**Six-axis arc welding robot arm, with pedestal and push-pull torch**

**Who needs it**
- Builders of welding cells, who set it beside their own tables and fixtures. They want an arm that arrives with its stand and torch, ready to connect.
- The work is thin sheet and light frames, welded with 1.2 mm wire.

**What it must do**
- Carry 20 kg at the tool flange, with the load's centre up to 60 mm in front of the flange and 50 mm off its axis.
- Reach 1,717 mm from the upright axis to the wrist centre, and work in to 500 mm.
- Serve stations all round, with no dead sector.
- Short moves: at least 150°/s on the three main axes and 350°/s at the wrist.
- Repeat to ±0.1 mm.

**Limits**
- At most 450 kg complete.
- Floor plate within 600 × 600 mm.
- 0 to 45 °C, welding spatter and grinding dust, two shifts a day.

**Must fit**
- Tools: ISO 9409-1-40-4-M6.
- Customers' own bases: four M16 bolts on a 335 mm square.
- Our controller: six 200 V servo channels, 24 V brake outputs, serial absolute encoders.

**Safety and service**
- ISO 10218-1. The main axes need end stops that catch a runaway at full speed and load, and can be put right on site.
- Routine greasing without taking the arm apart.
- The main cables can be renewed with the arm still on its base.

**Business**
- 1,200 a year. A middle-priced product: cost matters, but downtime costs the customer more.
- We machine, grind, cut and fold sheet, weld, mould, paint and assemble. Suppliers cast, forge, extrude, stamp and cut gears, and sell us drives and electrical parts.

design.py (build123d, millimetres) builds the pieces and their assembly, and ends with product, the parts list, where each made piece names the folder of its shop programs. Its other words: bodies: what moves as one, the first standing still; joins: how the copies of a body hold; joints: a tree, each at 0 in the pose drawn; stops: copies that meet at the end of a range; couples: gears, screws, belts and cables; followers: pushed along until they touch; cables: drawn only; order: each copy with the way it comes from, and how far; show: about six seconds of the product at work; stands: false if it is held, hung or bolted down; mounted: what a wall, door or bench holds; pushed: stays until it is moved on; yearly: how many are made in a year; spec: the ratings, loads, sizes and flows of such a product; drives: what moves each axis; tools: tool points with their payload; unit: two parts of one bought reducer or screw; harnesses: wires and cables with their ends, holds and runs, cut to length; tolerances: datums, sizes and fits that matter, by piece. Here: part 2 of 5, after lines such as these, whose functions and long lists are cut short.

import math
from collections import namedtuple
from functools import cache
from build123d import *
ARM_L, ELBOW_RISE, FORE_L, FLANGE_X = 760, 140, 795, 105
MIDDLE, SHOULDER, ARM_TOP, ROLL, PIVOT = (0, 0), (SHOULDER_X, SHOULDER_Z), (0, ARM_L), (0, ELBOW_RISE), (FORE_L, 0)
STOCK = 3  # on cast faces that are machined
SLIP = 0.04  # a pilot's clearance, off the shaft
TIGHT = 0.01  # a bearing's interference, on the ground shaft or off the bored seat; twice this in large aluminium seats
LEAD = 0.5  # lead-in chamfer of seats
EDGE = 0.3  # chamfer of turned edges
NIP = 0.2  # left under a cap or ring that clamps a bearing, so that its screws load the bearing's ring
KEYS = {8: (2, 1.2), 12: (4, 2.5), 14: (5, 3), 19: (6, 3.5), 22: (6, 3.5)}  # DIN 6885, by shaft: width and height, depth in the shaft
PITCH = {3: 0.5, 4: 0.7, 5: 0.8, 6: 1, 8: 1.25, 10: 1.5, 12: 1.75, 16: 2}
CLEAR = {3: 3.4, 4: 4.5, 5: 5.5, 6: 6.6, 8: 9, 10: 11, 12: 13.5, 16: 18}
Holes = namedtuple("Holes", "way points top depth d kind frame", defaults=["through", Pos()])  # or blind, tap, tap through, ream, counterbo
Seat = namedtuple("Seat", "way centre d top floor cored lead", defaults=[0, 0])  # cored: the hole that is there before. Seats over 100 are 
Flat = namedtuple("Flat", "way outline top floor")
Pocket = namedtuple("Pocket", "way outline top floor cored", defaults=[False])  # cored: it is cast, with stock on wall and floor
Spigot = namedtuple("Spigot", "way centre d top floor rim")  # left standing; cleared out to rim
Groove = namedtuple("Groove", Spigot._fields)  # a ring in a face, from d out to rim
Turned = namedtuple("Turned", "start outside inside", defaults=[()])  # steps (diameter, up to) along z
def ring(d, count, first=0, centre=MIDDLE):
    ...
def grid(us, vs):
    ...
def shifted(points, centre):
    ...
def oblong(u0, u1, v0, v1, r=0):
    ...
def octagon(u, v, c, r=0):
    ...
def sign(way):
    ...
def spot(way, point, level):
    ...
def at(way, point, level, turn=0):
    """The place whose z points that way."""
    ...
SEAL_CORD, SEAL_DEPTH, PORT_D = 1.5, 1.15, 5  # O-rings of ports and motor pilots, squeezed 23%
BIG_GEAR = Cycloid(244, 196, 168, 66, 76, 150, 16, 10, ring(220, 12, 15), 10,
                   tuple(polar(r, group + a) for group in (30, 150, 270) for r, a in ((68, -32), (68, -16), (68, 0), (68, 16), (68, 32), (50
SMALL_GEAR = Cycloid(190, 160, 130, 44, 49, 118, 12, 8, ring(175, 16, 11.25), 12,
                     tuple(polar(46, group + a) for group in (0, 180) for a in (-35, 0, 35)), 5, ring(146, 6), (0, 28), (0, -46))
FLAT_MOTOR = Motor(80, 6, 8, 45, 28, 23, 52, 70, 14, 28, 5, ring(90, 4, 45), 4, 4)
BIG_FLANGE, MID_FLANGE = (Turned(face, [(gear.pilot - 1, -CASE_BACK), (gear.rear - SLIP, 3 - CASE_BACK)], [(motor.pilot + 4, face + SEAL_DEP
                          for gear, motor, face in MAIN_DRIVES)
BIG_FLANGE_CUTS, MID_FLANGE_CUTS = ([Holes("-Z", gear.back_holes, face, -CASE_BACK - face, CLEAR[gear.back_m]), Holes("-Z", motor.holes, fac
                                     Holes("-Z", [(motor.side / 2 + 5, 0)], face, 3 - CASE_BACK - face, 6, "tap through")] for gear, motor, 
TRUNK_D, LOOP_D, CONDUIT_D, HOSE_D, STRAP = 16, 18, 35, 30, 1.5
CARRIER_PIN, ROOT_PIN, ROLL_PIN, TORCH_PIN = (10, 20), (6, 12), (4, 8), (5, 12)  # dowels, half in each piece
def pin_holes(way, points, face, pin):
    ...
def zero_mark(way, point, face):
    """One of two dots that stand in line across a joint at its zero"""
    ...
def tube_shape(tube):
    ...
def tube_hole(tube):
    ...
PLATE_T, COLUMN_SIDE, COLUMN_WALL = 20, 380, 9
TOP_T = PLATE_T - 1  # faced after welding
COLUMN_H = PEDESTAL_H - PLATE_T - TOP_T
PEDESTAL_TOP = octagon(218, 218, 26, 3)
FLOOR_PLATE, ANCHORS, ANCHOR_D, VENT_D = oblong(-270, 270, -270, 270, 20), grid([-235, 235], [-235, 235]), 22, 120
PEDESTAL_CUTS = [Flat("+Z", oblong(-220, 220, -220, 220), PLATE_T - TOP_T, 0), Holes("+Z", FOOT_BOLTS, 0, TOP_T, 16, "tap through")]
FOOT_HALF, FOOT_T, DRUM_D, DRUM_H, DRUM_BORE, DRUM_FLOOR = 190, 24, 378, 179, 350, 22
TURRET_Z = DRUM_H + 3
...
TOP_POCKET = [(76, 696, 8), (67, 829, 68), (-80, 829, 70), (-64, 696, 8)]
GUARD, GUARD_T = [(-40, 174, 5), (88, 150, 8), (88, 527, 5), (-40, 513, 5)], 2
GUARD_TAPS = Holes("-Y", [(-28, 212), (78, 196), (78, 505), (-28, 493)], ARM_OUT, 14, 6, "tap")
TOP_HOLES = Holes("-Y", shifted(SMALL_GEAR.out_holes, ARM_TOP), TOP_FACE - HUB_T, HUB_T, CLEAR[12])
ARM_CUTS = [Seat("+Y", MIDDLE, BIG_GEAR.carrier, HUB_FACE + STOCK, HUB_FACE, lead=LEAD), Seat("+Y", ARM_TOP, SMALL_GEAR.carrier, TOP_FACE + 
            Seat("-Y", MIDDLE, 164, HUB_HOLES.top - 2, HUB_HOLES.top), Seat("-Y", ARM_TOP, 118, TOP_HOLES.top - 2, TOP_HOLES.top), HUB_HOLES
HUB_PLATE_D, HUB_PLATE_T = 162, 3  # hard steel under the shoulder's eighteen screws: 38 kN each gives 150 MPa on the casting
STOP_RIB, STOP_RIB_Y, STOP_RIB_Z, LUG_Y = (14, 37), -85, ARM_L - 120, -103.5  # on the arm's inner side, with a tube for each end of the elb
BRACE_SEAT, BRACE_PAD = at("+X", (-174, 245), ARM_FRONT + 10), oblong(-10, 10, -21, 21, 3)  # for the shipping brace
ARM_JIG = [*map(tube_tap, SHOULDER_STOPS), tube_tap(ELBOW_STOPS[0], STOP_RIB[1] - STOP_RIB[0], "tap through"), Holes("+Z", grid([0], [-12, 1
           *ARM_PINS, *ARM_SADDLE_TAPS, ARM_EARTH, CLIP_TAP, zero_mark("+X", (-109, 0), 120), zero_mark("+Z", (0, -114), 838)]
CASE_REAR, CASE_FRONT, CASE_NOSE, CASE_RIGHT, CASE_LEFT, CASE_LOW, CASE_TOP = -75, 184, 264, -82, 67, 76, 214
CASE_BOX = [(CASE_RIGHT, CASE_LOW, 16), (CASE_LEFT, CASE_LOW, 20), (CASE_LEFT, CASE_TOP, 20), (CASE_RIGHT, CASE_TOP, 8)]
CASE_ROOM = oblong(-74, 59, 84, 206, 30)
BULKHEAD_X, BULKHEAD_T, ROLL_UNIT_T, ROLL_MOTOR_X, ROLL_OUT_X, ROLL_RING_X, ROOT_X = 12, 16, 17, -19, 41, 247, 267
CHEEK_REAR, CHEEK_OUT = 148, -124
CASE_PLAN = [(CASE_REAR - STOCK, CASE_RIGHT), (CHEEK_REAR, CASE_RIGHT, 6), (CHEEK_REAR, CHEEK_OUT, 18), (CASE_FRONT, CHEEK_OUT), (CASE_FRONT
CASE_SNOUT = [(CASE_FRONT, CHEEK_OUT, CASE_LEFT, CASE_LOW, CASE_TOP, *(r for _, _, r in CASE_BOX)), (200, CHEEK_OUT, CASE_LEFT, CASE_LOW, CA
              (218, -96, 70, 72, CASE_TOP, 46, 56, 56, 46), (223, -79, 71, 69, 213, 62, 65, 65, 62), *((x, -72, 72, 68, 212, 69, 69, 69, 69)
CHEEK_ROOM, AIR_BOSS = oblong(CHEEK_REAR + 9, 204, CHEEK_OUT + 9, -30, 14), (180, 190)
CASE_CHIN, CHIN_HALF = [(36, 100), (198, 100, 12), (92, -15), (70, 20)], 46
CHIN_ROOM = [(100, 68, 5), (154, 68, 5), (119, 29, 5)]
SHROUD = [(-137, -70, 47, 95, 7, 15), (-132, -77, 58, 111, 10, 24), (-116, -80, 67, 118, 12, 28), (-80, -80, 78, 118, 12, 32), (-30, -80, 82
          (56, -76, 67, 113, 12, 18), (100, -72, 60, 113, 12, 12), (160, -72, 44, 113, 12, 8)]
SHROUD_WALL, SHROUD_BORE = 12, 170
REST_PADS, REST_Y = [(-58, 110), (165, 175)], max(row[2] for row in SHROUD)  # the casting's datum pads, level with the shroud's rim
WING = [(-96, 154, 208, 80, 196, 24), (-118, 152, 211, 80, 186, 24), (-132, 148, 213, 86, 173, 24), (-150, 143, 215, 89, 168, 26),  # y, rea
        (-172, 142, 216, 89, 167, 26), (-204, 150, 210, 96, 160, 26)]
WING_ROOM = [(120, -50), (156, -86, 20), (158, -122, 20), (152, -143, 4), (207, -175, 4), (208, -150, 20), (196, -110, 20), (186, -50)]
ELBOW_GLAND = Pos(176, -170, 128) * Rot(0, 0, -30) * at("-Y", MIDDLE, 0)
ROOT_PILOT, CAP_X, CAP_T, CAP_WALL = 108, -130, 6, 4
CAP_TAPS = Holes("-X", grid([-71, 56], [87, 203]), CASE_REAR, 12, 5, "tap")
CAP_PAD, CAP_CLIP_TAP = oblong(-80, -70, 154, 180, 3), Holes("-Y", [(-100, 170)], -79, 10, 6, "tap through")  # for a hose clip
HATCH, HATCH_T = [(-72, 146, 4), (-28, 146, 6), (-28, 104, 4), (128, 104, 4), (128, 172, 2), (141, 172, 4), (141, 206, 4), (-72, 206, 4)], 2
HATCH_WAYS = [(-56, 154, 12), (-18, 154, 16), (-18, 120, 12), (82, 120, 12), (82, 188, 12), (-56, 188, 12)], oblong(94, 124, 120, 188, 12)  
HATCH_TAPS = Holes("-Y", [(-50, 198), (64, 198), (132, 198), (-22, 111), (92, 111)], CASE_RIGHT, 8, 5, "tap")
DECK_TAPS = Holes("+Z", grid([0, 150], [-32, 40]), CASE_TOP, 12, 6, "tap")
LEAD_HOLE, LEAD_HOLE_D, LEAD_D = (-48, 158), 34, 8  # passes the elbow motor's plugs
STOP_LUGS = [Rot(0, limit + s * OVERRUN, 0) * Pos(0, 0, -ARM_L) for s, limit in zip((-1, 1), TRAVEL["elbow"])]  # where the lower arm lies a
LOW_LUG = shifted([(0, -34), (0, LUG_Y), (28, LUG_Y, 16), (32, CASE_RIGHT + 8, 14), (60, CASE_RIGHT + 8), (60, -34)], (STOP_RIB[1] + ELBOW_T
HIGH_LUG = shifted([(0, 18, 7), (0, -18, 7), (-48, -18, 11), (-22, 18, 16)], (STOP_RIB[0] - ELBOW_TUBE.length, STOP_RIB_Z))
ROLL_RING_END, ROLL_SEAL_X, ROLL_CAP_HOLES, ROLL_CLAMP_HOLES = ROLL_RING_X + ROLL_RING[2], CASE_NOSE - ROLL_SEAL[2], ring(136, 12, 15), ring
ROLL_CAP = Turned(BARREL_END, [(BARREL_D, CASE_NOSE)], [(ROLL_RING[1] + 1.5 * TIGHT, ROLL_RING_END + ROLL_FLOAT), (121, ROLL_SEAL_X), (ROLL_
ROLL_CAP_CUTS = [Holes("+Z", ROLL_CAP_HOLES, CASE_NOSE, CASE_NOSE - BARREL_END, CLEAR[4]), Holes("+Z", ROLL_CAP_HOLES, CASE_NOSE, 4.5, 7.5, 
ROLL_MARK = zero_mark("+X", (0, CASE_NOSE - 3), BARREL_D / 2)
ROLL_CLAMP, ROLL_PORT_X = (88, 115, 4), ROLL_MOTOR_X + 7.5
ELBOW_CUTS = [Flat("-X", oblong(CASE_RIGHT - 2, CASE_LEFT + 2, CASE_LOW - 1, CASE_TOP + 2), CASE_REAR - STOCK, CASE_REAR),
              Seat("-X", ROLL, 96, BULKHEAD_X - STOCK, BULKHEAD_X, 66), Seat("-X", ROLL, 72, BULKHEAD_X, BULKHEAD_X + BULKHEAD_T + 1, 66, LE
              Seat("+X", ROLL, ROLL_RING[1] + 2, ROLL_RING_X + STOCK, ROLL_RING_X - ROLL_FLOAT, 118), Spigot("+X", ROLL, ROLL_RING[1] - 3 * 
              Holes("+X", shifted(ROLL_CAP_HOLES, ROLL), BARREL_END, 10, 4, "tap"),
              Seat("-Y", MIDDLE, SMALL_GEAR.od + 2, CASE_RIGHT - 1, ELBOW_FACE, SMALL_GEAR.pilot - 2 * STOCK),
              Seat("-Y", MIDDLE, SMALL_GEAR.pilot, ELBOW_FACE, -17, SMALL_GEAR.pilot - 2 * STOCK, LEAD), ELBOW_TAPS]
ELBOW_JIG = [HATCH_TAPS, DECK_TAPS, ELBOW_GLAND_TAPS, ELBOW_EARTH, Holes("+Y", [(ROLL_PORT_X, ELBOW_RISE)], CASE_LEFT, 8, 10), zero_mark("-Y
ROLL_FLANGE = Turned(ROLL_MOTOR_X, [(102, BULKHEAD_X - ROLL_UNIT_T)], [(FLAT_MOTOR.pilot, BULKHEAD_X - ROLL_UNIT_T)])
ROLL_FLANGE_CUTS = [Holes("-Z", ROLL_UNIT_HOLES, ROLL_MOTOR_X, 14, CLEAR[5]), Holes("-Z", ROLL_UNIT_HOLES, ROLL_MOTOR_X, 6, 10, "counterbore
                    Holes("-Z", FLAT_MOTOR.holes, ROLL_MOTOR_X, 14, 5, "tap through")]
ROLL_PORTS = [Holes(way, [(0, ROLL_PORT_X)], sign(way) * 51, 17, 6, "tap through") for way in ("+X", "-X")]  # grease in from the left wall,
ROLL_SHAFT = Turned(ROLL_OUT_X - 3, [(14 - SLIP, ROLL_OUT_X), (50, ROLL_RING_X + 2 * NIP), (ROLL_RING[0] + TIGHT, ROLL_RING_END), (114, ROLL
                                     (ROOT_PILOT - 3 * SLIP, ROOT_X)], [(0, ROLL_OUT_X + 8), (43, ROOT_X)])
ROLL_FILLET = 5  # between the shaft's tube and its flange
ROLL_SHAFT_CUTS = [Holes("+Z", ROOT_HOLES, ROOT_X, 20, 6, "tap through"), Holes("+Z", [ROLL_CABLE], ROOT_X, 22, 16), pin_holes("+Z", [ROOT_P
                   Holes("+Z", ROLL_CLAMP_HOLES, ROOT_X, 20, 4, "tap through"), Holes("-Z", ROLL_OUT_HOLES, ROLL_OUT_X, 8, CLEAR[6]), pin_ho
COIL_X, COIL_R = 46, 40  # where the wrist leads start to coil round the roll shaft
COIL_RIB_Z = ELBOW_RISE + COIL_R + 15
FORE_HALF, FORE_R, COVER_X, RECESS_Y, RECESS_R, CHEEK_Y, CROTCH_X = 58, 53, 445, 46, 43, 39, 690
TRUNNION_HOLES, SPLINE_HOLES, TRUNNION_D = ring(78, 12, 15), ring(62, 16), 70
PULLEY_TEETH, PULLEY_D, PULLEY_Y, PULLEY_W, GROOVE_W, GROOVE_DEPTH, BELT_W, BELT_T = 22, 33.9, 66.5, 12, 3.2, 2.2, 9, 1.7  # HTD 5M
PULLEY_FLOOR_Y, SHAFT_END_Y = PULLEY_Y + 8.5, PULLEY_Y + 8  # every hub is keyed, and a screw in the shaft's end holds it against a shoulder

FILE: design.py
# ---------------------------------------------------------------- wrist
WRIST_D, WRIST_HALF, WRIST_FACE, NOSE_X, NOSE_CAP_X, NOSE_CAP_T = 94, CHEEK_Y - 2, 50, 92, 98, 8
NOSE_END = NOSE_CAP_X - NOSE_CAP_T - NIP  # the flange's bearing stands proud of it; it centres the cap, which bears on its outer ring alone
NOSE, NOSE_HOLES, NOSE_CAP_R = oblong(-WRIST_HALF, WRIST_HALF, -40, 40, 28), grid([-26, 26], [-27, 27]), 3
RING_Y, CUP_Y, MITRE_BACK, CUP_X = 28, 26, 22, 79.5
BEND_CUP_HOLES, TWIST_CUP_HOLES, TWIST_SPLINE_HOLES = ring(24, 8, 22.5), ring(19, 6), ring(54, 8, 22.5)  # the last: every second hole of the ring, as the others would meet the pivot's bearings
# Picked at assembly. Mitre: the mesh. Pinion, Twist, Bend: 0.05 of end play. Pivot: the wrist's place in the fork, and 0.03 of preload on its bearings. Flange: 0.01 of nip on the bearing's inner ring.
SHIMS = {"Mitre": (8, 14, 0.5), "Pinion": (15, 19, 1.5), "Twist": (10, 14, 2), "Bend": (12, 16, 1), "Pivot": (60, 66, 0.5), "Flange": (40, 47, 0.5)}
SPACERS, END_PLAY = {"Pinion": (15, 20, 23), "Twist": (10, 14, 10), "Bend": (12, 15, 4.5)}, 0.05  # each shaft's end screw clamps its inner rings, spacer and shims in one stack
INPUT_SEALS = {"Pinion": (20, 26, 4), "Bend": (15, 21, 3)}  # run on the spacers, and keep the grease from the belts
COLLAR, TWIST_END, MITRE_FLOOR, PILOT_Y, INPUT_RING_Y = MITRE_BACK + SHIMS["Mitre"][2], 67, 17, CUP_Y - 3, 57  # the pilot bearing stands 2 proud and centres the flexspline
# The bearing at each mitre gear is pressed on its shaft and slides in its housing; the far one is pressed into the housing, and the shaft is pushed through it.
PINION_RING, TWIST_RING, INPUT_RING = (15, 28, 7), (10, 22, 6), (12, 21, 5)
PINION_RING_Y, TWIST_RING_X = (RING_Y, PULLEY_Y - PINION_RING[2]), (24, 42)
PINION_SEAL_Y, BEND_SEAL_Y, MITRE_FACE = RING_Y + PINION_RING[2] + 1, INPUT_RING_Y + INPUT_RING[2] + 1, 12
BEND_CUP_TAPS = Holes("-Y", BEND_CUP_HOLES, -CUP_Y, CUP_Y - MITRE_FLOOR, 5, "tap through")
CARTRIDGE_TAPS, NOSE_TAPS = Holes("+X", TWIST_SPLINE_HOLES, WRIST_FACE - 6, 7, 3, "tap"), Holes("+X", NOSE_HOLES, WRIST_FACE, 9, 4, "tap")
WRIST_CUTS = [Flat("+Y", oblong(-50, 56, -50, 50), WRIST_HALF + 2, WRIST_HALF), Seat("+Y", MIDDLE, 78 - 2 * TIGHT, WRIST_HALF, RING_Y, 30, LEAD), Seat("+Y", MIDDLE, 73, RING_Y, CUP_Y, 30),
              Seat("+Y", MIDDLE, 37, CUP_Y, -MITRE_FLOOR),
              Flat("-Y", oblong(-50, 56, -50, 50), -WRIST_HALF - 2, -WRIST_HALF), Seat("-Y", MIDDLE, 78 - 2 * TIGHT, -WRIST_HALF, -RING_Y, 0, LEAD), Seat("-Y", MIDDLE, 73, -RING_Y, -CUP_Y),
              Seat("-Y", MIDDLE, 16 - TIGHT, -CUP_Y, -PILOT_Y, 0, EDGE), Seat("-Y", MIDDLE, 13, -PILOT_Y, 1 - PILOT_Y), BEND_CUP_TAPS,
              Flat("+X", oblong(-44, 44, -44, 44), WRIST_FACE + 4, WRIST_FACE), Seat("+X", MIDDLE, 60.5, WRIST_FACE, WRIST_FACE - 6), Seat("+X", MIDDLE, 35, WRIST_FACE - 6, 4, 0, LEAD),
              CARTRIDGE_TAPS, NOSE_TAPS]
MITRE_PORTS = [Holes(way, [MIDDLE], -WRIST_D / 2, 8, 6, "tap") for way in ("-X", "-Z")]  # of each pair of ports, the first takes a nipple and the second a plug
# The bend gear's grease goes in through a dowel hole of the flexspline, through wave generator and teeth, and out from beside the cup; both ports are outside the belt case.
BEND_PORT_Y, BEND_INLET, BEND_OUTLET = -21, (-13.5, 0), (0, -31)
BEND_PORTS = [port._replace(points=[p]) for port, p in zip(MITRE_PORTS, ((BEND_PORT_Y, 0), (0, BEND_PORT_Y)))]
BEND_WAYS = [way for port, mouth, d in zip(BEND_PORTS, (BEND_INLET, BEND_OUTLET), (3, 4))
             for way in (port._replace(depth=WRIST_D / 2 + sum(mouth), d=d, kind="blind"), Holes("-Y", [mouth], -CUP_Y, CUP_Y + BEND_PORT_Y + 0.5, d, "blind"))]
WRIST_JIG = [*(port._replace(depth=30, d=PORT_D, kind="through") for port in MITRE_PORTS), *MITRE_PORTS, *BEND_PORTS, *BEND_WAYS, zero_mark("+Z", (0, WRIST_HALF - 3), WRIST_D / 2)]
TRUNNION_STEPS = [(60 - TIGHT / 2, RING_Y + 10 + SHIMS["Pivot"][2]), (65, CHEEK_Y + 0.5), (TRUNNION_D - SLIP, RECESS_Y), (85, RECESS_Y + 4)]  # a push fit, so that no force crosses the balls
SPLINE_Y, CAP_Y = RECESS_Y + 4, RECESS_Y + 12
BEND_TRUNNION = Turned(RING_Y, TRUNNION_STEPS, [(54, SPLINE_Y)])
TWIST_TRUNNION = Turned(RING_Y, [*TRUNNION_STEPS, (38, PULLEY_Y)], [(PINION_RING[1] + TIGHT, RING_Y + PINION_RING[2] + END_PLAY), (INPUT_SEALS["Pinion"][1], PINION_SEAL_Y + INPUT_SEALS["Pinion"][2]),
                                                                    (23, PINION_RING_Y[1]), (PINION_RING[1] - TIGHT, PULLEY_Y)])
TWIST_TRUNNION_CUTS = [Holes("+Z", TRUNNION_HOLES, SPLINE_Y, 4, CLEAR[3]), Holes("+Z", ring(78, 2, 90), SPLINE_Y, 4, 4, "tap through")]  # two jacking threads
BEND_TRUNNION_CUTS = [*TWIST_TRUNNION_CUTS, Holes("+Z", SPLINE_HOLES, SPLINE_Y, 6, 3, "tap")]
INPUT_CAP_END = BEND_SEAL_Y + INPUT_SEALS["Bend"][2]
INPUT_CAP = Turned(INPUT_RING_Y, [(30, CAP_Y), (70, CAP_Y + 4), (55, INPUT_CAP_END)],
                   [(INPUT_RING[1] - TIGHT, INPUT_RING_Y + INPUT_RING[2]), (18.5, BEND_SEAL_Y), (INPUT_SEALS["Bend"][1], INPUT_CAP_END)])  # its web takes the wave generator's thrust
INPUT_CAP_HOLES = Holes("+Z", SPLINE_HOLES, CAP_Y + 4, 4, CLEAR[3])
INPUT_CAP_CUTS = [Groove("-Z", MIDDLE, 30, CAP_Y, CAP_Y + 1, 54), INPUT_CAP_HOLES._replace(way="-Z", top=CAP_Y)]  # the groove takes the circular spline's pilot
Cam = namedtuple("Cam", "d bore rim hub")  # wave generators with keyed hubs
ROLL_CAM, BEND_CAM, TWIST_CAM = Cam(48.6, FLAT_MOTOR.shaft, (17, 28), (4, FLAT_MOTOR.reach + 0.5)), Cam(49, 12, (49, 56), (41, INPUT_RING_Y - SHIMS["Bend"][2])), Cam(42, 8, (51, 59), (WRIST_FACE, TWIST_END + 0.5))
BEND_SHAFT = Turned(PILOT_Y, [(8 - TIGHT / 2, PILOT_Y + 5), (10, 37), (15, BEND_CAM.hub[0]), (12 - TIGHT / 2, SHAFT_END_Y)])
MITRE_TAP = Holes("-Z", [MIDDLE], MITRE_FACE + 0.5, 7, 3, "tap")  # each gear slides onto a flat, and a screw draws it against its shim
PINION_SHAFT = Turned(MITRE_TAP.top, [(8 - TIGHT / 2, COLLAR), (18, RING_Y), (15 + TIGHT / 2, RING_Y + PINION_RING[2]), (15 - TIGHT / 2, PULLEY_Y - 0.5), (12 - TIGHT, SHAFT_END_Y)])
TWIST_SHAFT = Turned(MITRE_TAP.top, [(8 - TIGHT / 2, COLLAR), (13, TWIST_RING_X[0]), (10 + TIGHT / 2, TWIST_RING_X[0] + TWIST_RING[2]), (10 - TIGHT / 2, WRIST_FACE - 0.5), (8 - TIGHT, TWIST_END)])
MITRE_FLAT = (3.5, MITRE_FACE, MITRE_BACK - 1)  # from the axis, from, to
PULLEY_KEY, BEND_KEY, TWIST_KEY = (12, SHAFT_END_Y - 8, SHAFT_END_Y), (12, 43, 55), (8, 52, 62)  # shaft, from, to


def key_outline(key, run_out=0):
    half = KEYS[key[0]][0] / 2
    return oblong(-half, half, key[1], key[2] + run_out, half)


def keyseat(key, run_out=0):
    return Pocket("+X", key_outline(key, run_out), key[0] / 2, key[0] / 2 - KEYS[key[0]][1])


BEND_KEYSEATS, PINION_KEYSEATS, TWIST_KEYSEATS = [keyseat(BEND_KEY), keyseat(PULLEY_KEY, 3)], [keyseat(PULLEY_KEY, 3)], [keyseat(TWIST_KEY)]
END_TAP, TWIST_END_TAP = Holes("+Z", [MIDDLE], SHAFT_END_Y, 10, 4, "tap"), Holes("+Z", [MIDDLE], TWIST_END, 8, 3, "tap")
MITRE_MODULE, MITRE_TEETH = 1.5, 20
CARTRIDGE = Turned(TWIST_RING_X[0], [(35 - SLIP, WRIST_FACE - 6), (60, WRIST_FACE)],
                   [(TWIST_RING[1] + TIGHT / 2, TWIST_RING_X[0] + TWIST_RING[2] + END_PLAY), (19, TWIST_RING_X[1]), (TWIST_RING[1] - TIGHT, TWIST_RING_X[1] + TWIST_RING[2]), (48, WRIST_FACE)])
CARTRIDGE_CUTS = [Holes("+Z", TWIST_SPLINE_HOLES, WRIST_FACE, 6, CLEAR[3])]
NOSE_CUTS = [Seat("+X", MIDDLE, 65, NOSE_END, NOSE_X - 10, 0, LEAD), Seat("+X", MIDDLE, 60, NOSE_X - 10, WRIST_FACE - 1), Holes("+X", NOSE_HOLES, NOSE_END, NOSE_END - WRIST_FACE, CLEAR[4])]
TWIST_PORTS = [Holes("+Z", [(69, -5)], 40, 12, 6, "tap through"), Holes("-Z", [(64, 0)], -40, 11, 6, "tap through")]
NOSE_MARK, FLANGE_MARK = zero_mark("-Y", (5, 0), -WRIST_HALF), zero_mark("+X", (0, FLANGE_X - 4), 25)
NOSE_CAP_CUTS = [Seat("+X", MIDDLE, 65, NOSE_CAP_T, NOSE_CAP_X - NOSE_X, 0, EDGE), Seat("+X", MIDDLE, 58, NOSE_CAP_X - NOSE_X, 1.5, 0, EDGE), Seat("+X", MIDDLE, 52, 1.5, -1),
                 Holes("+X", NOSE_HOLES, NOSE_CAP_T, NOSE_CAP_T, CLEAR[4])]  # from its outer face inward; a lip shields the seal from spatter
NOSE_SINKS = Holes("-X", NOSE_HOLES, 0, 5, 7.5, "counterbore")
JOURNAL_X, CLAMP_LIP_X = CUP_X + 5.5, NOSE_X - 10 - SHIMS["Flange"][2]
TOOL_FLANGE = Turned(CUP_X - 2.5, [(10 - SLIP, JOURNAL_X), (40 + TIGHT, NOSE_X), (50, FLANGE_X)], [(0, FLANGE_X - 6), (25, FLANGE_X)])  # ISO 9409-1-40-4-M6
TOOL_HOLES, TOOL_PIN, TOOL_DOWEL = ring(40, 4, 45), (0, 20), (6, 12)
TOOL_FLANGE_CUTS = [Holes("+Z", TOOL_HOLES, FLANGE_X, 8.5, 6, "tap"), Holes("+Z", [TOOL_PIN], FLANGE_X, 7, 6, "ream"), Holes("-Z", TWIST_CUP_HOLES, JOURNAL_X, 9.3, 5, "tap")]
CLAMP_DISC = Turned(CUP_X, [(47, CLAMP_LIP_X), (39.8, JOURNAL_X)])  # ground flat, and solid on the flange under the flexspline; its lip holds the inner ring through a shim
CLAMP_DISC_CUTS = [Holes("-Z", TWIST_CUP_HOLES, CUP_X, JOURNAL_X - CUP_X, CLEAR[5]), Holes("-Z", [MIDDLE], CUP_X, JOURNAL_X - CUP_X, 10.2)]

# ---------------------------------------------------------------- torch
CRASH_X, CRASH_END, CRASH_D, CRASH_HOLES = FLANGE_X + 12, 180, 80, ring(66, 4, 45)
ADAPTER = Turned(FLANGE_X - 4, [(25 - SLIP, FLANGE_X), (CRASH_D, CRASH_X), (25 - SLIP, CRASH_X + 3)])
CRASH_PIN = pin_holes("+Z", [(0, -33)], CRASH_X, TORCH_PIN)
ADAPTER_CUTS = [Holes("+Z", TOOL_HOLES, CRASH_X, 12, CLEAR[6]), Holes("+Z", TOOL_HOLES, CRASH_X, 6.5, 11, "counterbore"), Holes("+Z", CRASH_HOLES, CRASH_X, 12, 5, "tap through"),
                CRASH_PIN, Holes("-Z", [TOOL_PIN], FLANGE_X, 7, 6, "ream")]
DRIVE_Z, DRIVE_HALF, NUT_X, TORCH_Z, TIP_X, DRIVE_TILT, NECK_ANGLE, NECK_R = 10, 20, 324, 120, 514, 9, 36, 130
DRIVE = Pos(NUT_X, 0, TORCH_Z) * Rot(0, DRIVE_TILT, 0) * Pos(-NUT_X, 0, -TORCH_Z)  # the drive unit leans about its union nut
HEEL_X, LEG_T, LEG_END = 208, 12, 263


def leaning(x, z):
    """A point of the drive unit, as x and z on the wrist."""
    return tuple((DRIVE * Pos(x, 0, z)).position)[::2]


def on_leg(x, z):
    """Where the drive unit's level z crosses the wrist's x."""
    end_x, end_z = leaning(LEG_END, z)
    return x, end_z + (end_x - x) * math.tan(math.radians(DRIVE_TILT))


BRACKET = [(CRASH_END, -22, 2), (HEEL_X, -22, 3), (*on_leg(HEEL_X, DRIVE_Z - LEG_T), 10), (*leaning(LEG_END, DRIVE_Z - LEG_T), 3), (*leaning(LEG_END, DRIVE_Z), 1), (*on_leg(CRASH_END, DRIVE_Z), 1)]
BRACKET_CUTS = [Holes("+X", grid([-12, 12], [-10]), HEEL_X, HEEL_X - CRASH_END, CLEAR[5]), Holes("-Z", grid([242, 255], [-12, 12]), DRIVE_Z - LEG_T, LEG_T, CLEAR[5], frame=DRIVE)]
BRACKET_PINS = [pin_holes("-X", grid([-13, 13], [10]), CRASH_END, TORCH_PIN), pin_holes("+Z", grid([226], [-13, 13]), DRIVE_Z, TORCH_PIN)._replace(frame=DRIVE)]  # of each pair, one pin is a diamond
TORCH_MOTOR, MOTOR_PLUGS, MOTOR_PLUG_X, COUPLING, COUPLING_X = (189, 46), grid([-6], [34, 58]), 134, (4, 103), 124
DRIVE_BODY = [(214, DRIVE_Z, 2), (LEG_END, DRIVE_Z, 3), (LEG_END, 94, 3), (298, 94, 4), (298, 118), (194, 118), (194, 71, 3), (214, 71)]
FIN_PITCH, FIN_COUNT, FIN_END = 7, 15, 259
TIP = Pos(TIP_X, 0, 0) * Rot(0, DRIVE_TILT + NECK_ANGLE - 90, 0)  # the wire's end, on the twist axis; z runs back up the nozzle


# ================================================================ features
def corners(outline):
    """Each corner (u, v, radius) of a closed outline as the start, middle and end of its arc."""
    arcs = []
    for k, (u, v, *r) in enumerate(outline):
        here = Vector(u, v)
        back, on = ((Vector(*outline[j % len(outline)][:2]) - here).normalized() for j in (k - 1, k + 1))
        half, radius = math.acos(max(-1, back.dot(on))) / 2, sum(r)
        leg = radius / math.tan(half)
        middle = here + (back + on).normalized() * (radius / math.sin(half) - radius) if radius else here
        arcs.append([(p.X, p.Y) for p in (here + back * leg, middle, here + on * leg)])
    return arcs


def sketch(way, outline, level):
    arcs, edges = [[spot(way, p, level) for p in arc] for arc in corners(outline)], []
    for (start, middle, end), following in zip(arcs, arcs[1:] + arcs[:1]):
        if (end - start).length > 1e-6:
            edges.append(Edge.make_three_point_arc(start, middle, end))
        if (following[0] - end).length > 1e-6:
            edges.append(Edge.make_line(end, following[0]))
    return Face(Wire(edges))


def prism(way, outline, start, end, mode=Mode.ADD, edge=0, frame=Pos()):
    """Extrudes an outline between two levels; edge rounds both ends."""
    solid = Solid.extrude(sketch(way, outline, start), spot(way, MIDDLE, end - start))
    if edge:
        solid = solid.fillet(edge, solid.faces().filter_by(getattr(Axis, way[-1])).edges())
    return add(frame * solid, mode=mode)


def taper(way, levels, mode=Mode.ADD):
    """A ruled loft through (outline, level) pairs."""
    return loft([sketch(way, outline, level) for outline, level in levels], ruled=True, mode=mode)


def eased(rows, count):
    """Rows of sizes at even steps, on curves that pass through the given rows and never overshoot them."""
    spans = [math.hypot(b[0] - a[0], max(abs(v - u) for u, v in zip(a[1:], b[1:]))) for a, b in zip(rows, rows[1:])]
    rates = [[(v - u) / h for u, v in zip(a, b)] for a, b, h in zip(rows, rows[1:], spans)]
    slopes = [rates[0], *([2 * p * q / (p + q) if p * q > 0 else 0 for p, q in zip(a, b)] for a, b in zip(rates, rates[1:])), rates[-1]]
    for i in range(count):
        s, k = i * sum(spans) / (count - 1), 0
        while k < len(spans) - 1 and s > spans[k]:
            s, k = s - spans[k], k + 1
        t, h = s / spans[k], spans[k]
        yield [a + t * t * (3 - 2 * t) * (b - a) + t * (1 - t) * h * ((1 - t) * p - t * q) for a, b, p, q in zip(rows[k], rows[k + 1], slopes[k], slopes[k + 1])]


def flow(section, rows, mode=Mode.ADD, count=14):
    """A smooth loft. Each row is a level and the sizes of the section there."""
    return add(Solid.make_loft([section(*row).outer_wire() for row in eased(rows, count)]), mode=mode)


def oblong_section(y, *sizes):
    return sketch("Y", oblong(*sizes), y)


def blend(builder, radius):
    """Fillets the seam along which the last feature meets the part."""
    fillet(builder.edges(Select.NEW), radius)


def spun(way, points, profile, mode=Mode.ADD, frame=Pos()):
    """Revolves a profile of (diameter, level, corner radius) about each point."""
    solid = Solid.revolve(sketch("Y", [(d / 2, *rest) for d, *rest in profile], 0), 360, Axis.Z)
    return add([frame * at(way[-1], p, 0) * solid for p in points], mode=mode)


def rods(way, points, d, start, end, mode=Mode.ADD, frame=Pos()):
    return spun(way, points, [(0, start), (d, start), (d, end), (0, end)], mode, frame)


def disc(d, start, end, bore=0, mode=Mode.ADD):
    return spun("Z", [MIDDLE], [(bore, start), (d, start), (d, end), (bore, end)], mode)


def sector(inner, outer, first, last, start, end, mode=Mode.ADD):
    """Part of a flat ring about z, between two angles."""
    return revolve(Rot(0, 0, first) * sketch("Y", oblong(inner, outer, start, end), 0), Axis.Z, last - first, mode=mode)


def hexagon(across):
    return ring(across / math.cos(math.radians(30)), 6)


def drilled(holes):
    """The drill of a hole, and how deep its full diameter goes."""
    if holes.kind.startswith("tap"):
        return holes.d - PITCH[holes.d], holes.depth + 3 * PITCH[holes.d]
    return (holes.d - 0.2, holes.depth + 1) if holes.kind == "ream" else (holes.d, holes.depth)


def machine(cuts):
    """Takes faces, pockets, seats and holes out of the part."""
    for cut in cuts:
        s = sign(cut.way)
        if isinstance(cut, (Flat, Pocket)):
            prism(cut.way, cut.outline, cut.top + s, cut.floor, Mode.SUBTRACT)
        elif isinstance(cut, (Spigot, Groove)):
            spun(cut.way, [cut.centre], oblong(cut.d, cut.rim, cut.floor, cut.top + s), Mode.SUBTRACT)
        elif isinstance(cut, Seat):
            mouth = [(cut.d + 2 * cut.lead, cut.top), (cut.d, cut.top - s * cut.lead)] if cut.lead else [(cut.d, cut.top)]
            spun(cut.way, [cut.centre], [(0, cut.top), *mouth, (cut.d, cut.floor), (0, cut.floor)], Mode.SUBTRACT)
        else:
            drill, deep = drilled(cut)
            point = [(drill, deep), (0, deep + 0.18 * drill)]
            end = {"tap": [(cut.d, cut.depth), (drill, cut.depth), *point], "ream": [(cut.d, deep), *point],
                   "blind": [(cut.d, deep), (0, deep + 0.3 * cut.d)]}.get(cut.kind, [(cut.d, cut.depth), (0, cut.depth)])
            spun(cut.way, cut.points, [(d, cut.top - s * down) for d, down in [(0, 0), (cut.d, 0), *end]], Mode.SUBTRACT, cut.frame)


def contour(start, steps, inside=False):
    """The (diameter, level) points along turned steps, with each free edge chamfered."""
    points, s = [], -1 if inside else 1
    for k, (d, end) in enumerate(steps):
        free = [d > 0 and (not 0 <= j < len(steps) or s * (d - steps[j][0]) > 3 * EDGE) for j in (k - 1, k + 1)]
        points += [(d - 2 * s * EDGE, start), (d, start + EDGE)] if free[0] else [(d, start)]
        points += [(d, end - EDGE), (d - 2 * s * EDGE, end)] if free[1] else [(d, end)]
        start = end
    return points


def turn(shape):
    bore = contour(shape.start, shape.inside or [(0, shape.outside[-1][1])], True)
    spun("Z", [MIDDLE], contour(shape.start, shape.outside) + bore[::-1])


def flats(rows):
    for off, start, end in rows:
        prism("Z", oblong(off, off + 5, -10, 10), start, end, Mode.SUBTRACT)


def flatted_bore(d, start, end, flat):
    """A bore for a shaft with that flat."""
    disc(d, start, end, mode=Mode.SUBTRACT)
    off, first, last = flat
    prism("Z", oblong(off, d / 2 + 0.2, -3, 3), max(start, first), min(end, last))


def grown(box, by):
    (u0, v0, _), _, (u1, v1, _), _ = box
    return [(u, v, max(0, r + by) if r else 0) for (u, v, _), (_, _, r) in zip(oblong(u0 - by, u1 + by, v0 - by, v1 + by), box)]


def box_section(width, height, wall, length):
    outline = oblong(-width / 2, width / 2, -height / 2, height / 2, 2 * wall)
    prism("Z", outline, 0, length)
    prism("Z", grown(outline, -wall), 0, length, Mode.SUBTRACT)


def tie_bridge(seat):
    """A bar that a cable tie goes round, standing on a wall."""
    prism("Y", [(-13, -6), (-7, -6), (-7, 5, 2), (7, 5, 2), (7, -6), (13, -6), (13, 10, 4), (-13, 10, 4)], -4, 4, frame=seat)


# ================================================================ pedestal and base
def make_floor_plate():
    with BuildPart() as plate:
        prism("Z", FLOOR_PLATE, 0, PLATE_T)
        rods("Z", ANCHORS, ANCHOR_D, 0, PLATE_T, Mode.SUBTRACT)
        disc(VENT_D, 0, PLATE_T, mode=Mode.SUBTRACT)
    return plate.part


def make_column():
    with BuildPart() as column:
        box_section(COLUMN_SIDE, COLUMN_SIDE, COLUMN_WALL, COLUMN_H)
    return column.part


def make_pedestal_top():
    with BuildPart() as plate:
        prism("Z", PEDESTAL_TOP, -TOP_T, PLATE_T - TOP_T)
        disc(VENT_D, -TOP_T, 0, mode=Mode.SUBTRACT)
        machine(PEDESTAL_DRAINS + PEDESTAL_CUTS)
    return plate.part


@cache
def base_outside():
    """Foot, drum and connector box, drafted from the underside; the box runs on as its core's print."""
    box, boss, pad = oblong(BOX_X - 40, -120, -BOX_HALF, BOX_HALF), oblong(150, FOOT_HALF + 3, DATUM_Y - 26, DATUM_Y + 26, 4), oblong(-30, 30, -FOOT_HALF - 3, -170, 3)
    with BuildPart() as base:
        spun("Z", [MIDDLE], [(0, -STOCK), (3 * FOOT_HALF, -STOCK), (3 * FOOT_HALF, FOOT_T), (DRUM_D - 1, FOOT_T, 10), (DRUM_D - 6.5, DRUM_H), (0, DRUM_H)])
        taper("Z", [(octagon(half, half, 12, 12), z) for half, z in ((FOOT_HALF, -STOCK), (FOOT_HALF - 3.2, DRUM_H))], Mode.INTERSECT)
        for outline, height in ((box, BOX_H), (boss, 52), (pad, 20)):
            taper("Z", [(outline, -STOCK), (grown(outline, -height / 60), height)])
        taper("Z", [(TROUGH_WALL, BOX_H - 1), (grown(TROUGH_WALL, -0.7), TROUGH_TOP + STOCK)])
        taper("Z", [(grown(TROUGH, -STOCK - 0.4), TROUGH_Z + STOCK), (grown(TROUGH, 0.9 - STOCK), TROUGH_TOP + STOCK)], Mode.SUBTRACT)
    return base.part


@cache
def base_room():
    """The ring in which the harness rolls, and the way to it through the connector box."""
    with BuildPart() as room:
        spun("Z", [MIDDLE], [(0, BOSS_Z + STOCK), (BOSS_D, BOSS_Z + STOCK, 4), (BOSS_D + 6, DRUM_FLOOR, 6), (DRUM_BORE, DRUM_FLOOR, 3), (DRUM_BORE, DRUM_H), (DRUM_BORE - 4, DRUM_H + 30), (0, DRUM_H + 30)])
        prism("X", BOX_ROOM, BOX_X, -140)
        prism("Y", TROUGH_BELLY, -BOX_HALF, BOX_HALF, Mode.SUBTRACT)
        prism("X", oblong(-BOX_HALF - 5, BOX_HALF + 5, -STOCK, BOX_H), BOX_X - 50, BOX_X)
    return room.part


def make_base():
    with BuildPart() as base:
        add(base_outside())
        add(base_room(), mode=Mode.SUBTRACT)
        spun("Z", [MIDDLE], BOSS_HOLLOW, Mode.SUBTRACT)
        machine(BASE_DRAINS + BASE_CUTS + BASE_JIG)
    return base.part

def make_stop_slider():
    with BuildPart() as slider:
        prism("Z", SLIDER, 0, SLIDER_H)
        machine([*SLIDER_CUTS, SLIDER_TAP])
    return slider.part


def make_stop_cover():
    """Keeps the slider down in its trough."""
    with BuildPart() as cover:
        prism("Z", STOP_COVER, 0, STOP_COVER_T)
        rods("Z", STOP_COVER_TAPS.points, CLEAR[6], 0, STOP_COVER_T, Mode.SUBTRACT)
    return cover.part


@cache
def make_crush_tube(tube):
    with BuildPart() as crush:
        turn(tube_shape(tube))
        machine([tube_hole(tube)])
    return crush.part


def make_loop_liner():
    with BuildPart() as liner:
        sector(*LINER, 0, LINER_T)
        rods("Z", LINER_TAPS.points, CLEAR[5], 0, LINER_T, Mode.SUBTRACT)
    return liner.part


def make_loop_shelf():
    with BuildPart() as shelf:
        sector(*SHELF, 0, SHELF_T)
        rods("Z", SHELF_TAPS.points, CLEAR[5], 0, SHELF_T, Mode.SUBTRACT)
    return shelf.part


def make_connector_panel():
    """Shuts the connector box, and folds forward over it as a hood."""
    back, front, t = BOX_X - PANEL_T, BOX_X - PANEL_T + HOOD_DEPTH, PANEL_T
    half, top = BOX_HALF - 2 * t, HOOD_Z - 2 * t
    with BuildPart() as panel:
        prism("X", oblong(-half, half, 2, top), back, BOX_X)
        prism("Y", [(back, top), (back, HOOD_Z, 2 * t), (front, HOOD_Z), (front, HOOD_Z - t), (BOX_X, HOOD_Z - t, t), (BOX_X, top)], HOOD_GAP - half, half - HOOD_GAP)
        for s in (-1, 1):
            prism("Z", [(back, s * half), (back, s * BOX_HALF, 2 * t), (front, s * BOX_HALF), (front, s * (BOX_HALF - t)), (BOX_X, s * (BOX_HALF - t), t), (BOX_X, s * half)], BOX_H + HOOD_GAP, top - HOOD_GAP)
        for outline in SOCKET_CUTS:
            prism("X", outline, back, BOX_X, Mode.SUBTRACT)
        rods("X", PANEL_TAPS.points, CLEAR[5], back, BOX_X, Mode.SUBTRACT)
        machine([CLINCH_HOLES, HOOD_HOLES, STANDOFF_HOLES, BATTERY_HOLES, EARTH_STUD])
    return panel.part


def make_encoder_board():
    with BuildPart() as board:
        with BuildSketch():
            Rectangle(BOARD_W, BOARD_H)
            with Locations(*BOARD_HOLES):
                Circle(1.6, mode=Mode.SUBTRACT)
        extrude(amount=BOARD_T)
    return board.part


# ================================================================ turret
def breast_section(z, flank, *sizes):
    """An L with rounded corners: the flank along the wall, and the curved front."""
    *places, wall = sizes
    right, middle, left = (Vector(x, y, z) for x, y in zip(places[::2], places[1::2]))
    front = Edge.make_three_point_arc(right, middle, left)
    inner = [front @ t + (front % t).rotate(Axis.Z, 90) * wall for t in (1, 0.6)] + [Vector(right.X - wall, WALL_IN - 4, z)]
    rear = [inner[2], Vector(30, WALL_IN - 4, z), Vector(30, flank, z), right]
    section = Face(Wire([front, Edge.make_line(left, inner[0]), Edge.make_three_point_arc(*inner), *map(Edge.make_line, rear, rear[1:])]))
    return section.fillet_2d(7, [section.vertices().sort_by_distance(corner)[0] for corner in (right, left, inner[0])])


def tooth_section(half):
    """With its root blended into the rim."""
    flank = [(half, SKIRT_Z, 1), (half, TURRET_Z - 1, 2), (half + 3, TURRET_Z + 1, 0)]
    return flank + [(-y, z, r) for y, z, r in flank[::-1]]


@cache
def turret_casting():
    with BuildPart() as well:
        spun("Z", [MIDDLE], [(0, WELL_Z), (2 * WELL_R, WELL_Z, 6), (2 * WELL_R, 400), (0, 400)])
        prism("Z", oblong(-200, 200, -200, WALL_IN), 200, 400, Mode.SUBTRACT)
    with BuildPart() as deck:  # the tub's upper part, out of which the cable hood swells
        prism("Y", CABLE_HOOD, -200, WALL_IN - 8)
        prism("Z", oblong(-200, 200, WALL_IN - 8, 200), DECK_Z, TUB_Z)
        disc(2 * TUB_R, 200, 400, mode=Mode.INTERSECT)
        fillet([edge for edge in deck.edges() if (mid := edge @ 0.5).Z > TUB_Z - 1 and math.hypot(mid.X, mid.Y) > TUB_R - 1], 5)
    with BuildPart() as hood_room:
        prism("Y", HOOD_ROOM, -200, WALL_OUT - 4)
        prism("Z", oblong(-40, 46, -42, 44, 8), -12, 0, Mode.SUBTRACT, frame=TURRET_GLAND * Rot(0, 0, 30))  # bulkhead for the conduit
    with BuildPart() as shoulder:
        spun("Y", [SHOULDER], [(0, WALL_OUT), (RING_D, WALL_OUT, 6), (RING_D, RING_BACK, 16), (0, RING_BACK)])
        prism("Y", MARK_BLOCK, MARK_Y, -60, edge=6)
        blend(shoulder, 4)
        prism("Y", TURRET_WALL, WALL_OUT, WALL_IN, edge=7)
    with BuildPart() as turret:
        add(deck.part)
        spun("Z", [MIDDLE], TURRET_DISC)
        add(well.part, mode=Mode.SUBTRACT)
        spun("Z", EYES[:1], EYE_POST)
        blend(turret, 8)
        spun("Z", EYES[1:], EYE_POST)
        prism("Z", oblong(WELL_R - 16, WELL_R + 6, -9, 9), 200, TUB_Z - 8, frame=Rot(0, 0, 124))  # ties that post to the tub
        prism("Z", oblong(178, 202, -22, 22, 9), 200, 282, edge=7, frame=Rot(0, 0, -138))  # seat for an optional limit dog
        blend(turret, 4)
        prism("X", oblong(-22, 22, 228, 270, 16), 160, 200, Mode.SUBTRACT)  # window to the swivel's grease outlet
        blend(turret, 4)
        add(shoulder.part)
        flow(breast_section, TURRET_BREAST)
        flow(oblong_section, STOP_POCKET, Mode.SUBTRACT)
        prism("Y", STOP_BLOCK, SHOULDER_STOP_Y - 18, WALL_OUT + 6, edge=5)
        prism("Y", BRACE_LUG, -22, 22, edge=7, frame=Rot(0, 0, 35))
        blend(turret, 4)
        disc(SKIRT[1], SKIRT_Z, TURRET_Z + 1, SKIRT[0])
        taper("X", [(tooth_section(half), r) for r, half in TOOTH])
        sector(*KERB, 200, KERB_Z)
        tie_bridge(at("-Y", (-86, 345), 110))
        prism("Z", shifted(oblong(-11, 11, -34, 34, 10), HOSE_POST), 200, HOSE_Z, edge=2)
        prism("Z", oblong(-178, -158, 2, 58, 3), 246, 284)  # seat of the trunk's saddle
        prism("Z", oblong(200, 222, -14, 14, 10), 188, MARK_PAD_Z, edge=2, frame=Rot(0, 0, MARK_PAD_ANGLE))  # zero mark
        add(hood_room.part, mode=Mode.SUBTRACT)
        rods("Z", [MIDDLE], CONDUIT_D - 4, -100, 1, Mode.SUBTRACT, TURRET_GLAND)  # the harness's way from the well
        sector(*SLOT, 170, KERB_Z + 1, Mode.SUBTRACT)
        prism("Z", HANGER_WAY, -HANGER_DROP - 2 * STOCK, 1, Mode.SUBTRACT, frame=HANGER_SEAT)
        spun("Z", [MIDDLE], [(0, 170), (BIG_GEAR.pilot - 2 * STOCK, 170), (BIG_GEAR.pilot - 2 * STOCK, WELL_Z), (204, WELL_Z, 3), (204, 231, 4), (0, 231)], Mode.SUBTRACT)
        spun("Y", [SHOULDER], [(0, -120), (BIG_GEAR.od - 4, -120), (BIG_GEAR.od - 4, SHOULDER_FACE - STOCK), (BIG_GEAR.pilot - 2 * STOCK, SHOULDER_FACE - STOCK),
                               (BIG_GEAR.pilot - 2 * STOCK, 20), (0, 20)], Mode.SUBTRACT)
    return turret.part


def make_turret():
    with BuildPart() as turret:
        add(turret_casting())
        machine(TURRET_CUTS + TURRET_JIG)
    return turret.part


def make_turret_cover():
    with BuildPart() as cover:
        sector(TUB_R, TUB_R + SHIELD_T, SHIELD_FROM, SHIELD_TO, 200, 400)
        prism("Y", SHIELD, -200, -100, Mode.INTERSECT)
        for angle, z in SHIELD_SCREWS:
            rods("X", [(0, z)], CLEAR[5], TUB_R - 2, TUB_R + 4, Mode.SUBTRACT, Rot(0, 0, angle))
    return cover.part


def make_lifting_plate():
    with BuildPart() as plate:
        sector(TUB_R, TUB_R + SHIELD_T, -15, 15, 200, 300)
        prism("X", LIFT_PLATE, 150, 200, Mode.INTERSECT)
        for outline in LIFT_SHAPES:
            prism("X", outline, 150, 200, Mode.SUBTRACT)
        for y, z, length, angle in LIFT_BARS:
            prism("X", oblong(-length / 2, length / 2, -2, 2, 2), 150, 200, Mode.SUBTRACT, frame=Pos(0, y, z) * Rot(angle, 0, 0))
        for angle in LIFT_SCREWS:
            rods("X", [(0, LIFT_SCREW_Z)], CLEAR[5], TUB_R - 2, TUB_R + 4, Mode.SUBTRACT, Rot(0, 0, angle))
    return plate.part


def make_slot_lid():
    """Slides round the harness's grommet, and keeps spatter out of the base."""
    with BuildPart() as lid:
        sector(*LID, 0, LID_T)
        prism("Z", oblong(LID_HOLE[0] - LID_HOLE_D / 2, 200, -LID_HOLE_D / 2, LID_HOLE_D / 2, LID_HOLE_D / 2), 0, LID_T, Mode.SUBTRACT, frame=Rot(0, 0, LID_HOLE[1]))
        prism("Z", oblong(100, 200, -60, HANGER_WEB + HANGER_T + 0.5), 0, LID_T, Mode.SUBTRACT, frame=Rot(0, 0, HANGER_ANGLE))
        rods("Z", LID_TAPS.points, CLEAR[5], 0, LID_T, Mode.SUBTRACT)
    return lid.part


def make_loop_hanger():
    (x0, back, _), _, (x1, front, _), _ = HANGER
    t, web, low = HANGER_T, HANGER_WEB, -HANGER_DROP
    with BuildPart() as hanger:
        prism("X", [(back, 0), (web, 0, t), (web, low, 2 * t), (front, low), (front, low + t), (web + t, low + t, t), (web + t, t, 2 * t), (back, t)], x0, x1)
        prism("Z", HANGER, low, t, Mode.INTERSECT)
        machine(HANGER_CUTS)
    return hanger.part


def make_motor_flange():
    with BuildPart() as flange:
        turn(BIG_FLANGE)
        machine(BIG_FLANGE_CUTS)
    return flange.part


# ================================================================ lower arm
@cache
def arm_casting():
    with BuildPart() as channel:
        prism("Y", ARM_CHANNEL, -280, -100)
        prism("X", ARM_FLOOR, -130, 130, Mode.INTERSECT)
        rods("Y", GUARD_TAPS.points, 20, -280, -100, Mode.SUBTRACT)
    with BuildPart() as core:
        prism("X", ARM_CORE, ARM_REAR + ARM_WALL, ARM_FRONT - ARM_WALL, edge=6)
        rods("Y", OUTER_PRINTS, CORE_PRINT_D, ARM_OUT, -190)
        rods("Y", INNER_PRINTS, CORE_PRINT_D, -176, -100)
    with BuildPart() as arm:
        prism("Y", ARM_SIDE, -260, -100)
        prism("X", ARM_EDGE, -130, 130, Mode.INTERSECT)
        fillet(arm.edges().filter_by(Axis.X, reverse=True).filter_by(Axis.Y, reverse=True), 4)
        prism("X", ARM_CUTAWAY, -130, 0, Mode.SUBTRACT)  # lets the conduit swing out
        spun("Y", [MIDDLE], ARM_HUB)
        prism("Z", BRACE_PAD, -16, 0, frame=BRACE_SEAT)
        prism("Y", SHOULDER_RIB, ARM_IN - 6, SHOULDER_STOP_Y + SHOULDER_RIB_HALF, edge=1.5)
        blend(arm, 7)
        rear, front = STOP_RIB
        prism("Z", [(rear, STOP_RIB_Y), (front, STOP_RIB_Y), (front, -109, 14), (front + 20, -134), (rear - 20, -134), (rear, -109, 14)], STOP_RIB_Z - 25, STOP_RIB_Z + 21)
        add([channel.part, core.part], mode=Mode.SUBTRACT)
        spun("Y", [MIDDLE], [(0, -260), (200, -260), (194, -167, 8), (0, -167)], Mode.SUBTRACT)
        rods("Y", [MIDDLE], 160, -169, -160)  # stock under the screw heads
        spun("Y", [MIDDLE], [(0, -100), (208, -100), (204, HUB_FACE + STOCK, 4), (0, HUB_FACE + STOCK)], Mode.SUBTRACT)
        prism("Y", TOP_POCKET, -220, TOP_HOLES.top - 2, Mode.SUBTRACT, edge=4)
        prism("X", oblong(ARM_IN - 8, -140, 500, 530, 8), 86, 110, Mode.SUBTRACT)  # notch in the front edge
    return arm.part


def make_lower_arm():
    with BuildPart() as arm:
        add(arm_casting())
        machine(ARM_CUTS + ARM_JIG)
    return arm.part


def make_hub_plate():
    with BuildPart() as plate:
        disc(HUB_PLATE_D, 0, HUB_PLATE_T)
        rods("Z", [*BIG_GEAR.out_holes, BIG_GEAR.port], CLEAR[10], 0, HUB_PLATE_T, Mode.SUBTRACT)
    return plate.part


def make_cable_guard():
    with BuildPart() as guard:
        prism("Z", GUARD, 0, GUARD_T)
        rods("Z", GUARD_TAPS.points, CLEAR[6], 0, GUARD_T, Mode.SUBTRACT)
    return guard.part


# ================================================================ elbow
def snout_section(x, right, left, low, top, *radii):
    return sketch("X", [(y, z, r) for (y, z, _), r in zip(oblong(right, left, low, top), radii)], x)


def shroud_section(along, right, left, crown, right_r, left_r):
    return Rot(0, -along / 2, 0) * sketch("Z", [(60, right), (crown, right, right_r), (crown, left, left_r), (60, left)], 0)


@cache
def elbow_casting():
    with BuildPart() as room:
        prism("X", CASE_ROOM, CASE_REAR - 10, CASE_FRONT + 16)
        rods("X", [ROLL], 121, 150, 280)
        prism("Z", CHEEK_ROOM, CASE_LOW + 10, CASE_TOP - 10, edge=8)
        prism("Z", WING_ROOM, 106, 150, edge=3)
        prism("X", oblong(-54, 80, 70, 220), BULKHEAD_X - STOCK, BULKHEAD_X + BULKHEAD_T, Mode.SUBTRACT)
        rods("X", [ROLL], 66, 0, 40)
        for outline in HATCH_WAYS:
            prism("Y", outline, -90, -60)
        prism("Y", oblong(-72, -20, 70, 140, 12), -90, -62, Mode.SUBTRACT)  # backs the upper lug
        spun("Y", [MIDDLE], [(0, -90), (206, -90), (206, -54), (196, -50), (196, -35), (174, -33), (174, -10), (0, -10)], Mode.SUBTRACT)
        rods("Y", HATCH_TAPS.points, 14, -90, -68, Mode.SUBTRACT)
        rods("Z", DECK_TAPS.points, 16, 196, 220, Mode.SUBTRACT)
        prism("X", oblong(-79, -74, 142, 152), 90, 128, Mode.SUBTRACT)  # bar that the harness is tied to
    with BuildPart() as bowl:
        flow(shroud_section, [(along, -26, left - SHROUD_WALL, crown - SHROUD_WALL, 6, max(4, r - SHROUD_WALL)) for along, _, left, crown, _, r in SHROUD[2:]])
        rods("Y", [MIDDLE], SHROUD_BORE, -90, 90)
        prism("Z", oblong(-130, 130, -100, 100), CASE_LOW, 130, Mode.SUBTRACT)
    with BuildPart() as shroud:
        flow(shroud_section, SHROUD, count=18)
        prism("Y", CASE_CHIN, -CHIN_HALF, CHIN_HALF, edge=10)
        blend(shroud, 8)
    with BuildPart() as wing:
        flow(oblong_section, WING)
        prism("Z", oblong(-80, 80, -80, 80), 0, 60, Mode.SUBTRACT, frame=ELBOW_GLAND)
        fillet(wing.faces().filter_by(Plane(ELBOW_GLAND)).edges(), 4)
    with BuildPart() as housing:
        prism("Z", CASE_PLAN, CASE_LOW, CASE_TOP)
        for y, z, r in CASE_BOX:
            fillet(housing.edges().filter_by(Axis.X).sort_by_distance((0, y, z))[0], r)
        flow(snout_section, CASE_SNOUT)
        add(wing.part)
        blend(housing, 10)
        prism("Y", HIGH_LUG, LUG_Y, CASE_RIGHT + 6, edge=2.5, frame=STOP_LUGS[1])
        blend(housing, 3.4)
        prism("Y", CASE_CHIN, -CHIN_HALF, CHIN_HALF, edge=10)
        blend(housing, 8)
        add(shroud.part)
        add(bowl.part, mode=Mode.SUBTRACT)
        spun("Y", [MIDDLE], [(0, ELBOW_FACE - STOCK), (190, ELBOW_FACE - STOCK), (198, ELBOW_FACE + 2), (198, -32, 8), (0, -32)])
        prism("Z", LOW_LUG, STOP_RIB_Z - 15, STOP_RIB_Z + 21, edge=6, frame=STOP_LUGS[0])
        spun("Y", [AIR_BOSS], [(0, CHEEK_OUT + 4), (30, CHEEK_OUT + 4), (27, CHEEK_OUT - 7, 3), (0, CHEEK_OUT - 7)])  # for a user's air fitting
        spun("Y", REST_PADS, [(0, CASE_LEFT - 4), (25, CASE_LEFT - 4), (20, REST_Y, 3), (0, REST_Y)])
        add(room.part, mode=Mode.SUBTRACT)
        rods("Y", [LEAD_HOLE], LEAD_HOLE_D, CASE_LEFT - 12, CASE_LEFT + 1, Mode.SUBTRACT)
        prism("Z", oblong(BULKHEAD_X + 4, COIL_X + 4, -13, 13), COIL_RIB_Z, CASE_TOP - 4)  # brings the tie down to the coil's radius
        tie_bridge(at("-Z", (COIL_X, 0), COIL_RIB_Z, 90))
        prism("Y", CHIN_ROOM, 12 - CHIN_HALF, 60, Mode.SUBTRACT)
        rods("Y", [MIDDLE], SMALL_GEAR.pilot - 2 * STOCK, -90, -17, Mode.SUBTRACT)
        rods("Z", [MIDDLE], CONDUIT_D - 4, -16, 1, Mode.SUBTRACT, ELBOW_GLAND)
    return housing.part


def make_elbow_housing():
    with BuildPart() as housing:
        add(elbow_casting())
        machine(ELBOW_CUTS + ELBOW_JIG)
    return housing.part


def make_elbow_motor_flange():
    with BuildPart() as flange:
        turn(MID_FLANGE)
        machine(MID_FLANGE_CUTS)
    return flange.part


CAP_CUTS = [Flat("+X", grown(CASE_BOX, 2), CASE_REAR + 1.5, CASE_REAR), Holes("+X", CAP_TAPS.points, CASE_REAR, CAP_T, CLEAR[5]),
            Seat("-Y", CAP_CLIP_TAP.points[0], 13, CAP_CLIP_TAP.top - 2, CAP_CLIP_TAP.top), CAP_CLIP_TAP]


@cache
def cap_outside():
    with BuildPart() as cap:
        taper("X", [(grown(CASE_ROOM, CAP_WALL - 2), CASE_REAR), (grown(CASE_ROOM, CAP_WALL - 4), CAP_X)])
        fillet(cap.faces().sort_by(Axis.X)[0].edges(), 10)
        taper("X", [(grown(CAP_PAD, 1.6), CASE_REAR), (grown(CAP_PAD, 0.2), CASE_REAR - 35)])
        taper("X", [(CASE_BOX, CASE_REAR + 1.5), (grown(CASE_BOX, -0.3), CASE_REAR - CAP_T)])
    return cap.part


@cache
def cap_room():
    with BuildPart() as room:
        taper("X", [(grown(CASE_ROOM, -2), CASE_REAR + 1.5), (grown(CASE_ROOM, -4), CAP_X + CAP_WALL)])
        fillet(room.faces().sort_by(Axis.X)[0].edges(), 6)
    return room.part


def make_elbow_cap():
    with BuildPart() as cap:
        add(cap_outside())
        add(cap_room(), mode=Mode.SUBTRACT)
        machine(CAP_CUTS)
    return cap.part


def make_elbow_hatch():
    with BuildPart() as hatch:
        prism("Z", HATCH, 0, HATCH_T)
        rods("Z", HATCH_TAPS.points, CLEAR[5], 0, HATCH_T, Mode.SUBTRACT)
    return hatch.part


def make_roll_motor_flange():
    with BuildPart() as flange:
        turn(ROLL_FLANGE)
        machine(ROLL_FLANGE_CUTS + ROLL_PORTS)
    return flange.part

def make_roll_shaft():
    tube, shoulder = ROLL_SHAFT.outside[1]
    with BuildPart() as shaft:
        turn(ROLL_SHAFT)
        fillet(shaft.edges().sort_by_distance((0, tube / 2, shoulder))[0], ROLL_FILLET)
        machine(ROLL_SHAFT_CUTS)
    return shaft.part


def make_roll_cap():
    with BuildPart() as cap:
        turn(ROLL_CAP)
        machine([*ROLL_CAP_CUTS, ROLL_MARK])
    return cap.part


def make_roll_clamp():
    """Presses the bearing's inner ring against the shaft's collar."""
    bore, d, thickness = ROLL_CLAMP
    with BuildPart() as clamp:
        disc(d, 0, thickness, bore)
        rods("Z", ROLL_CLAMP_HOLES, CLEAR[4], 0, thickness, Mode.SUBTRACT)
    return clamp.part
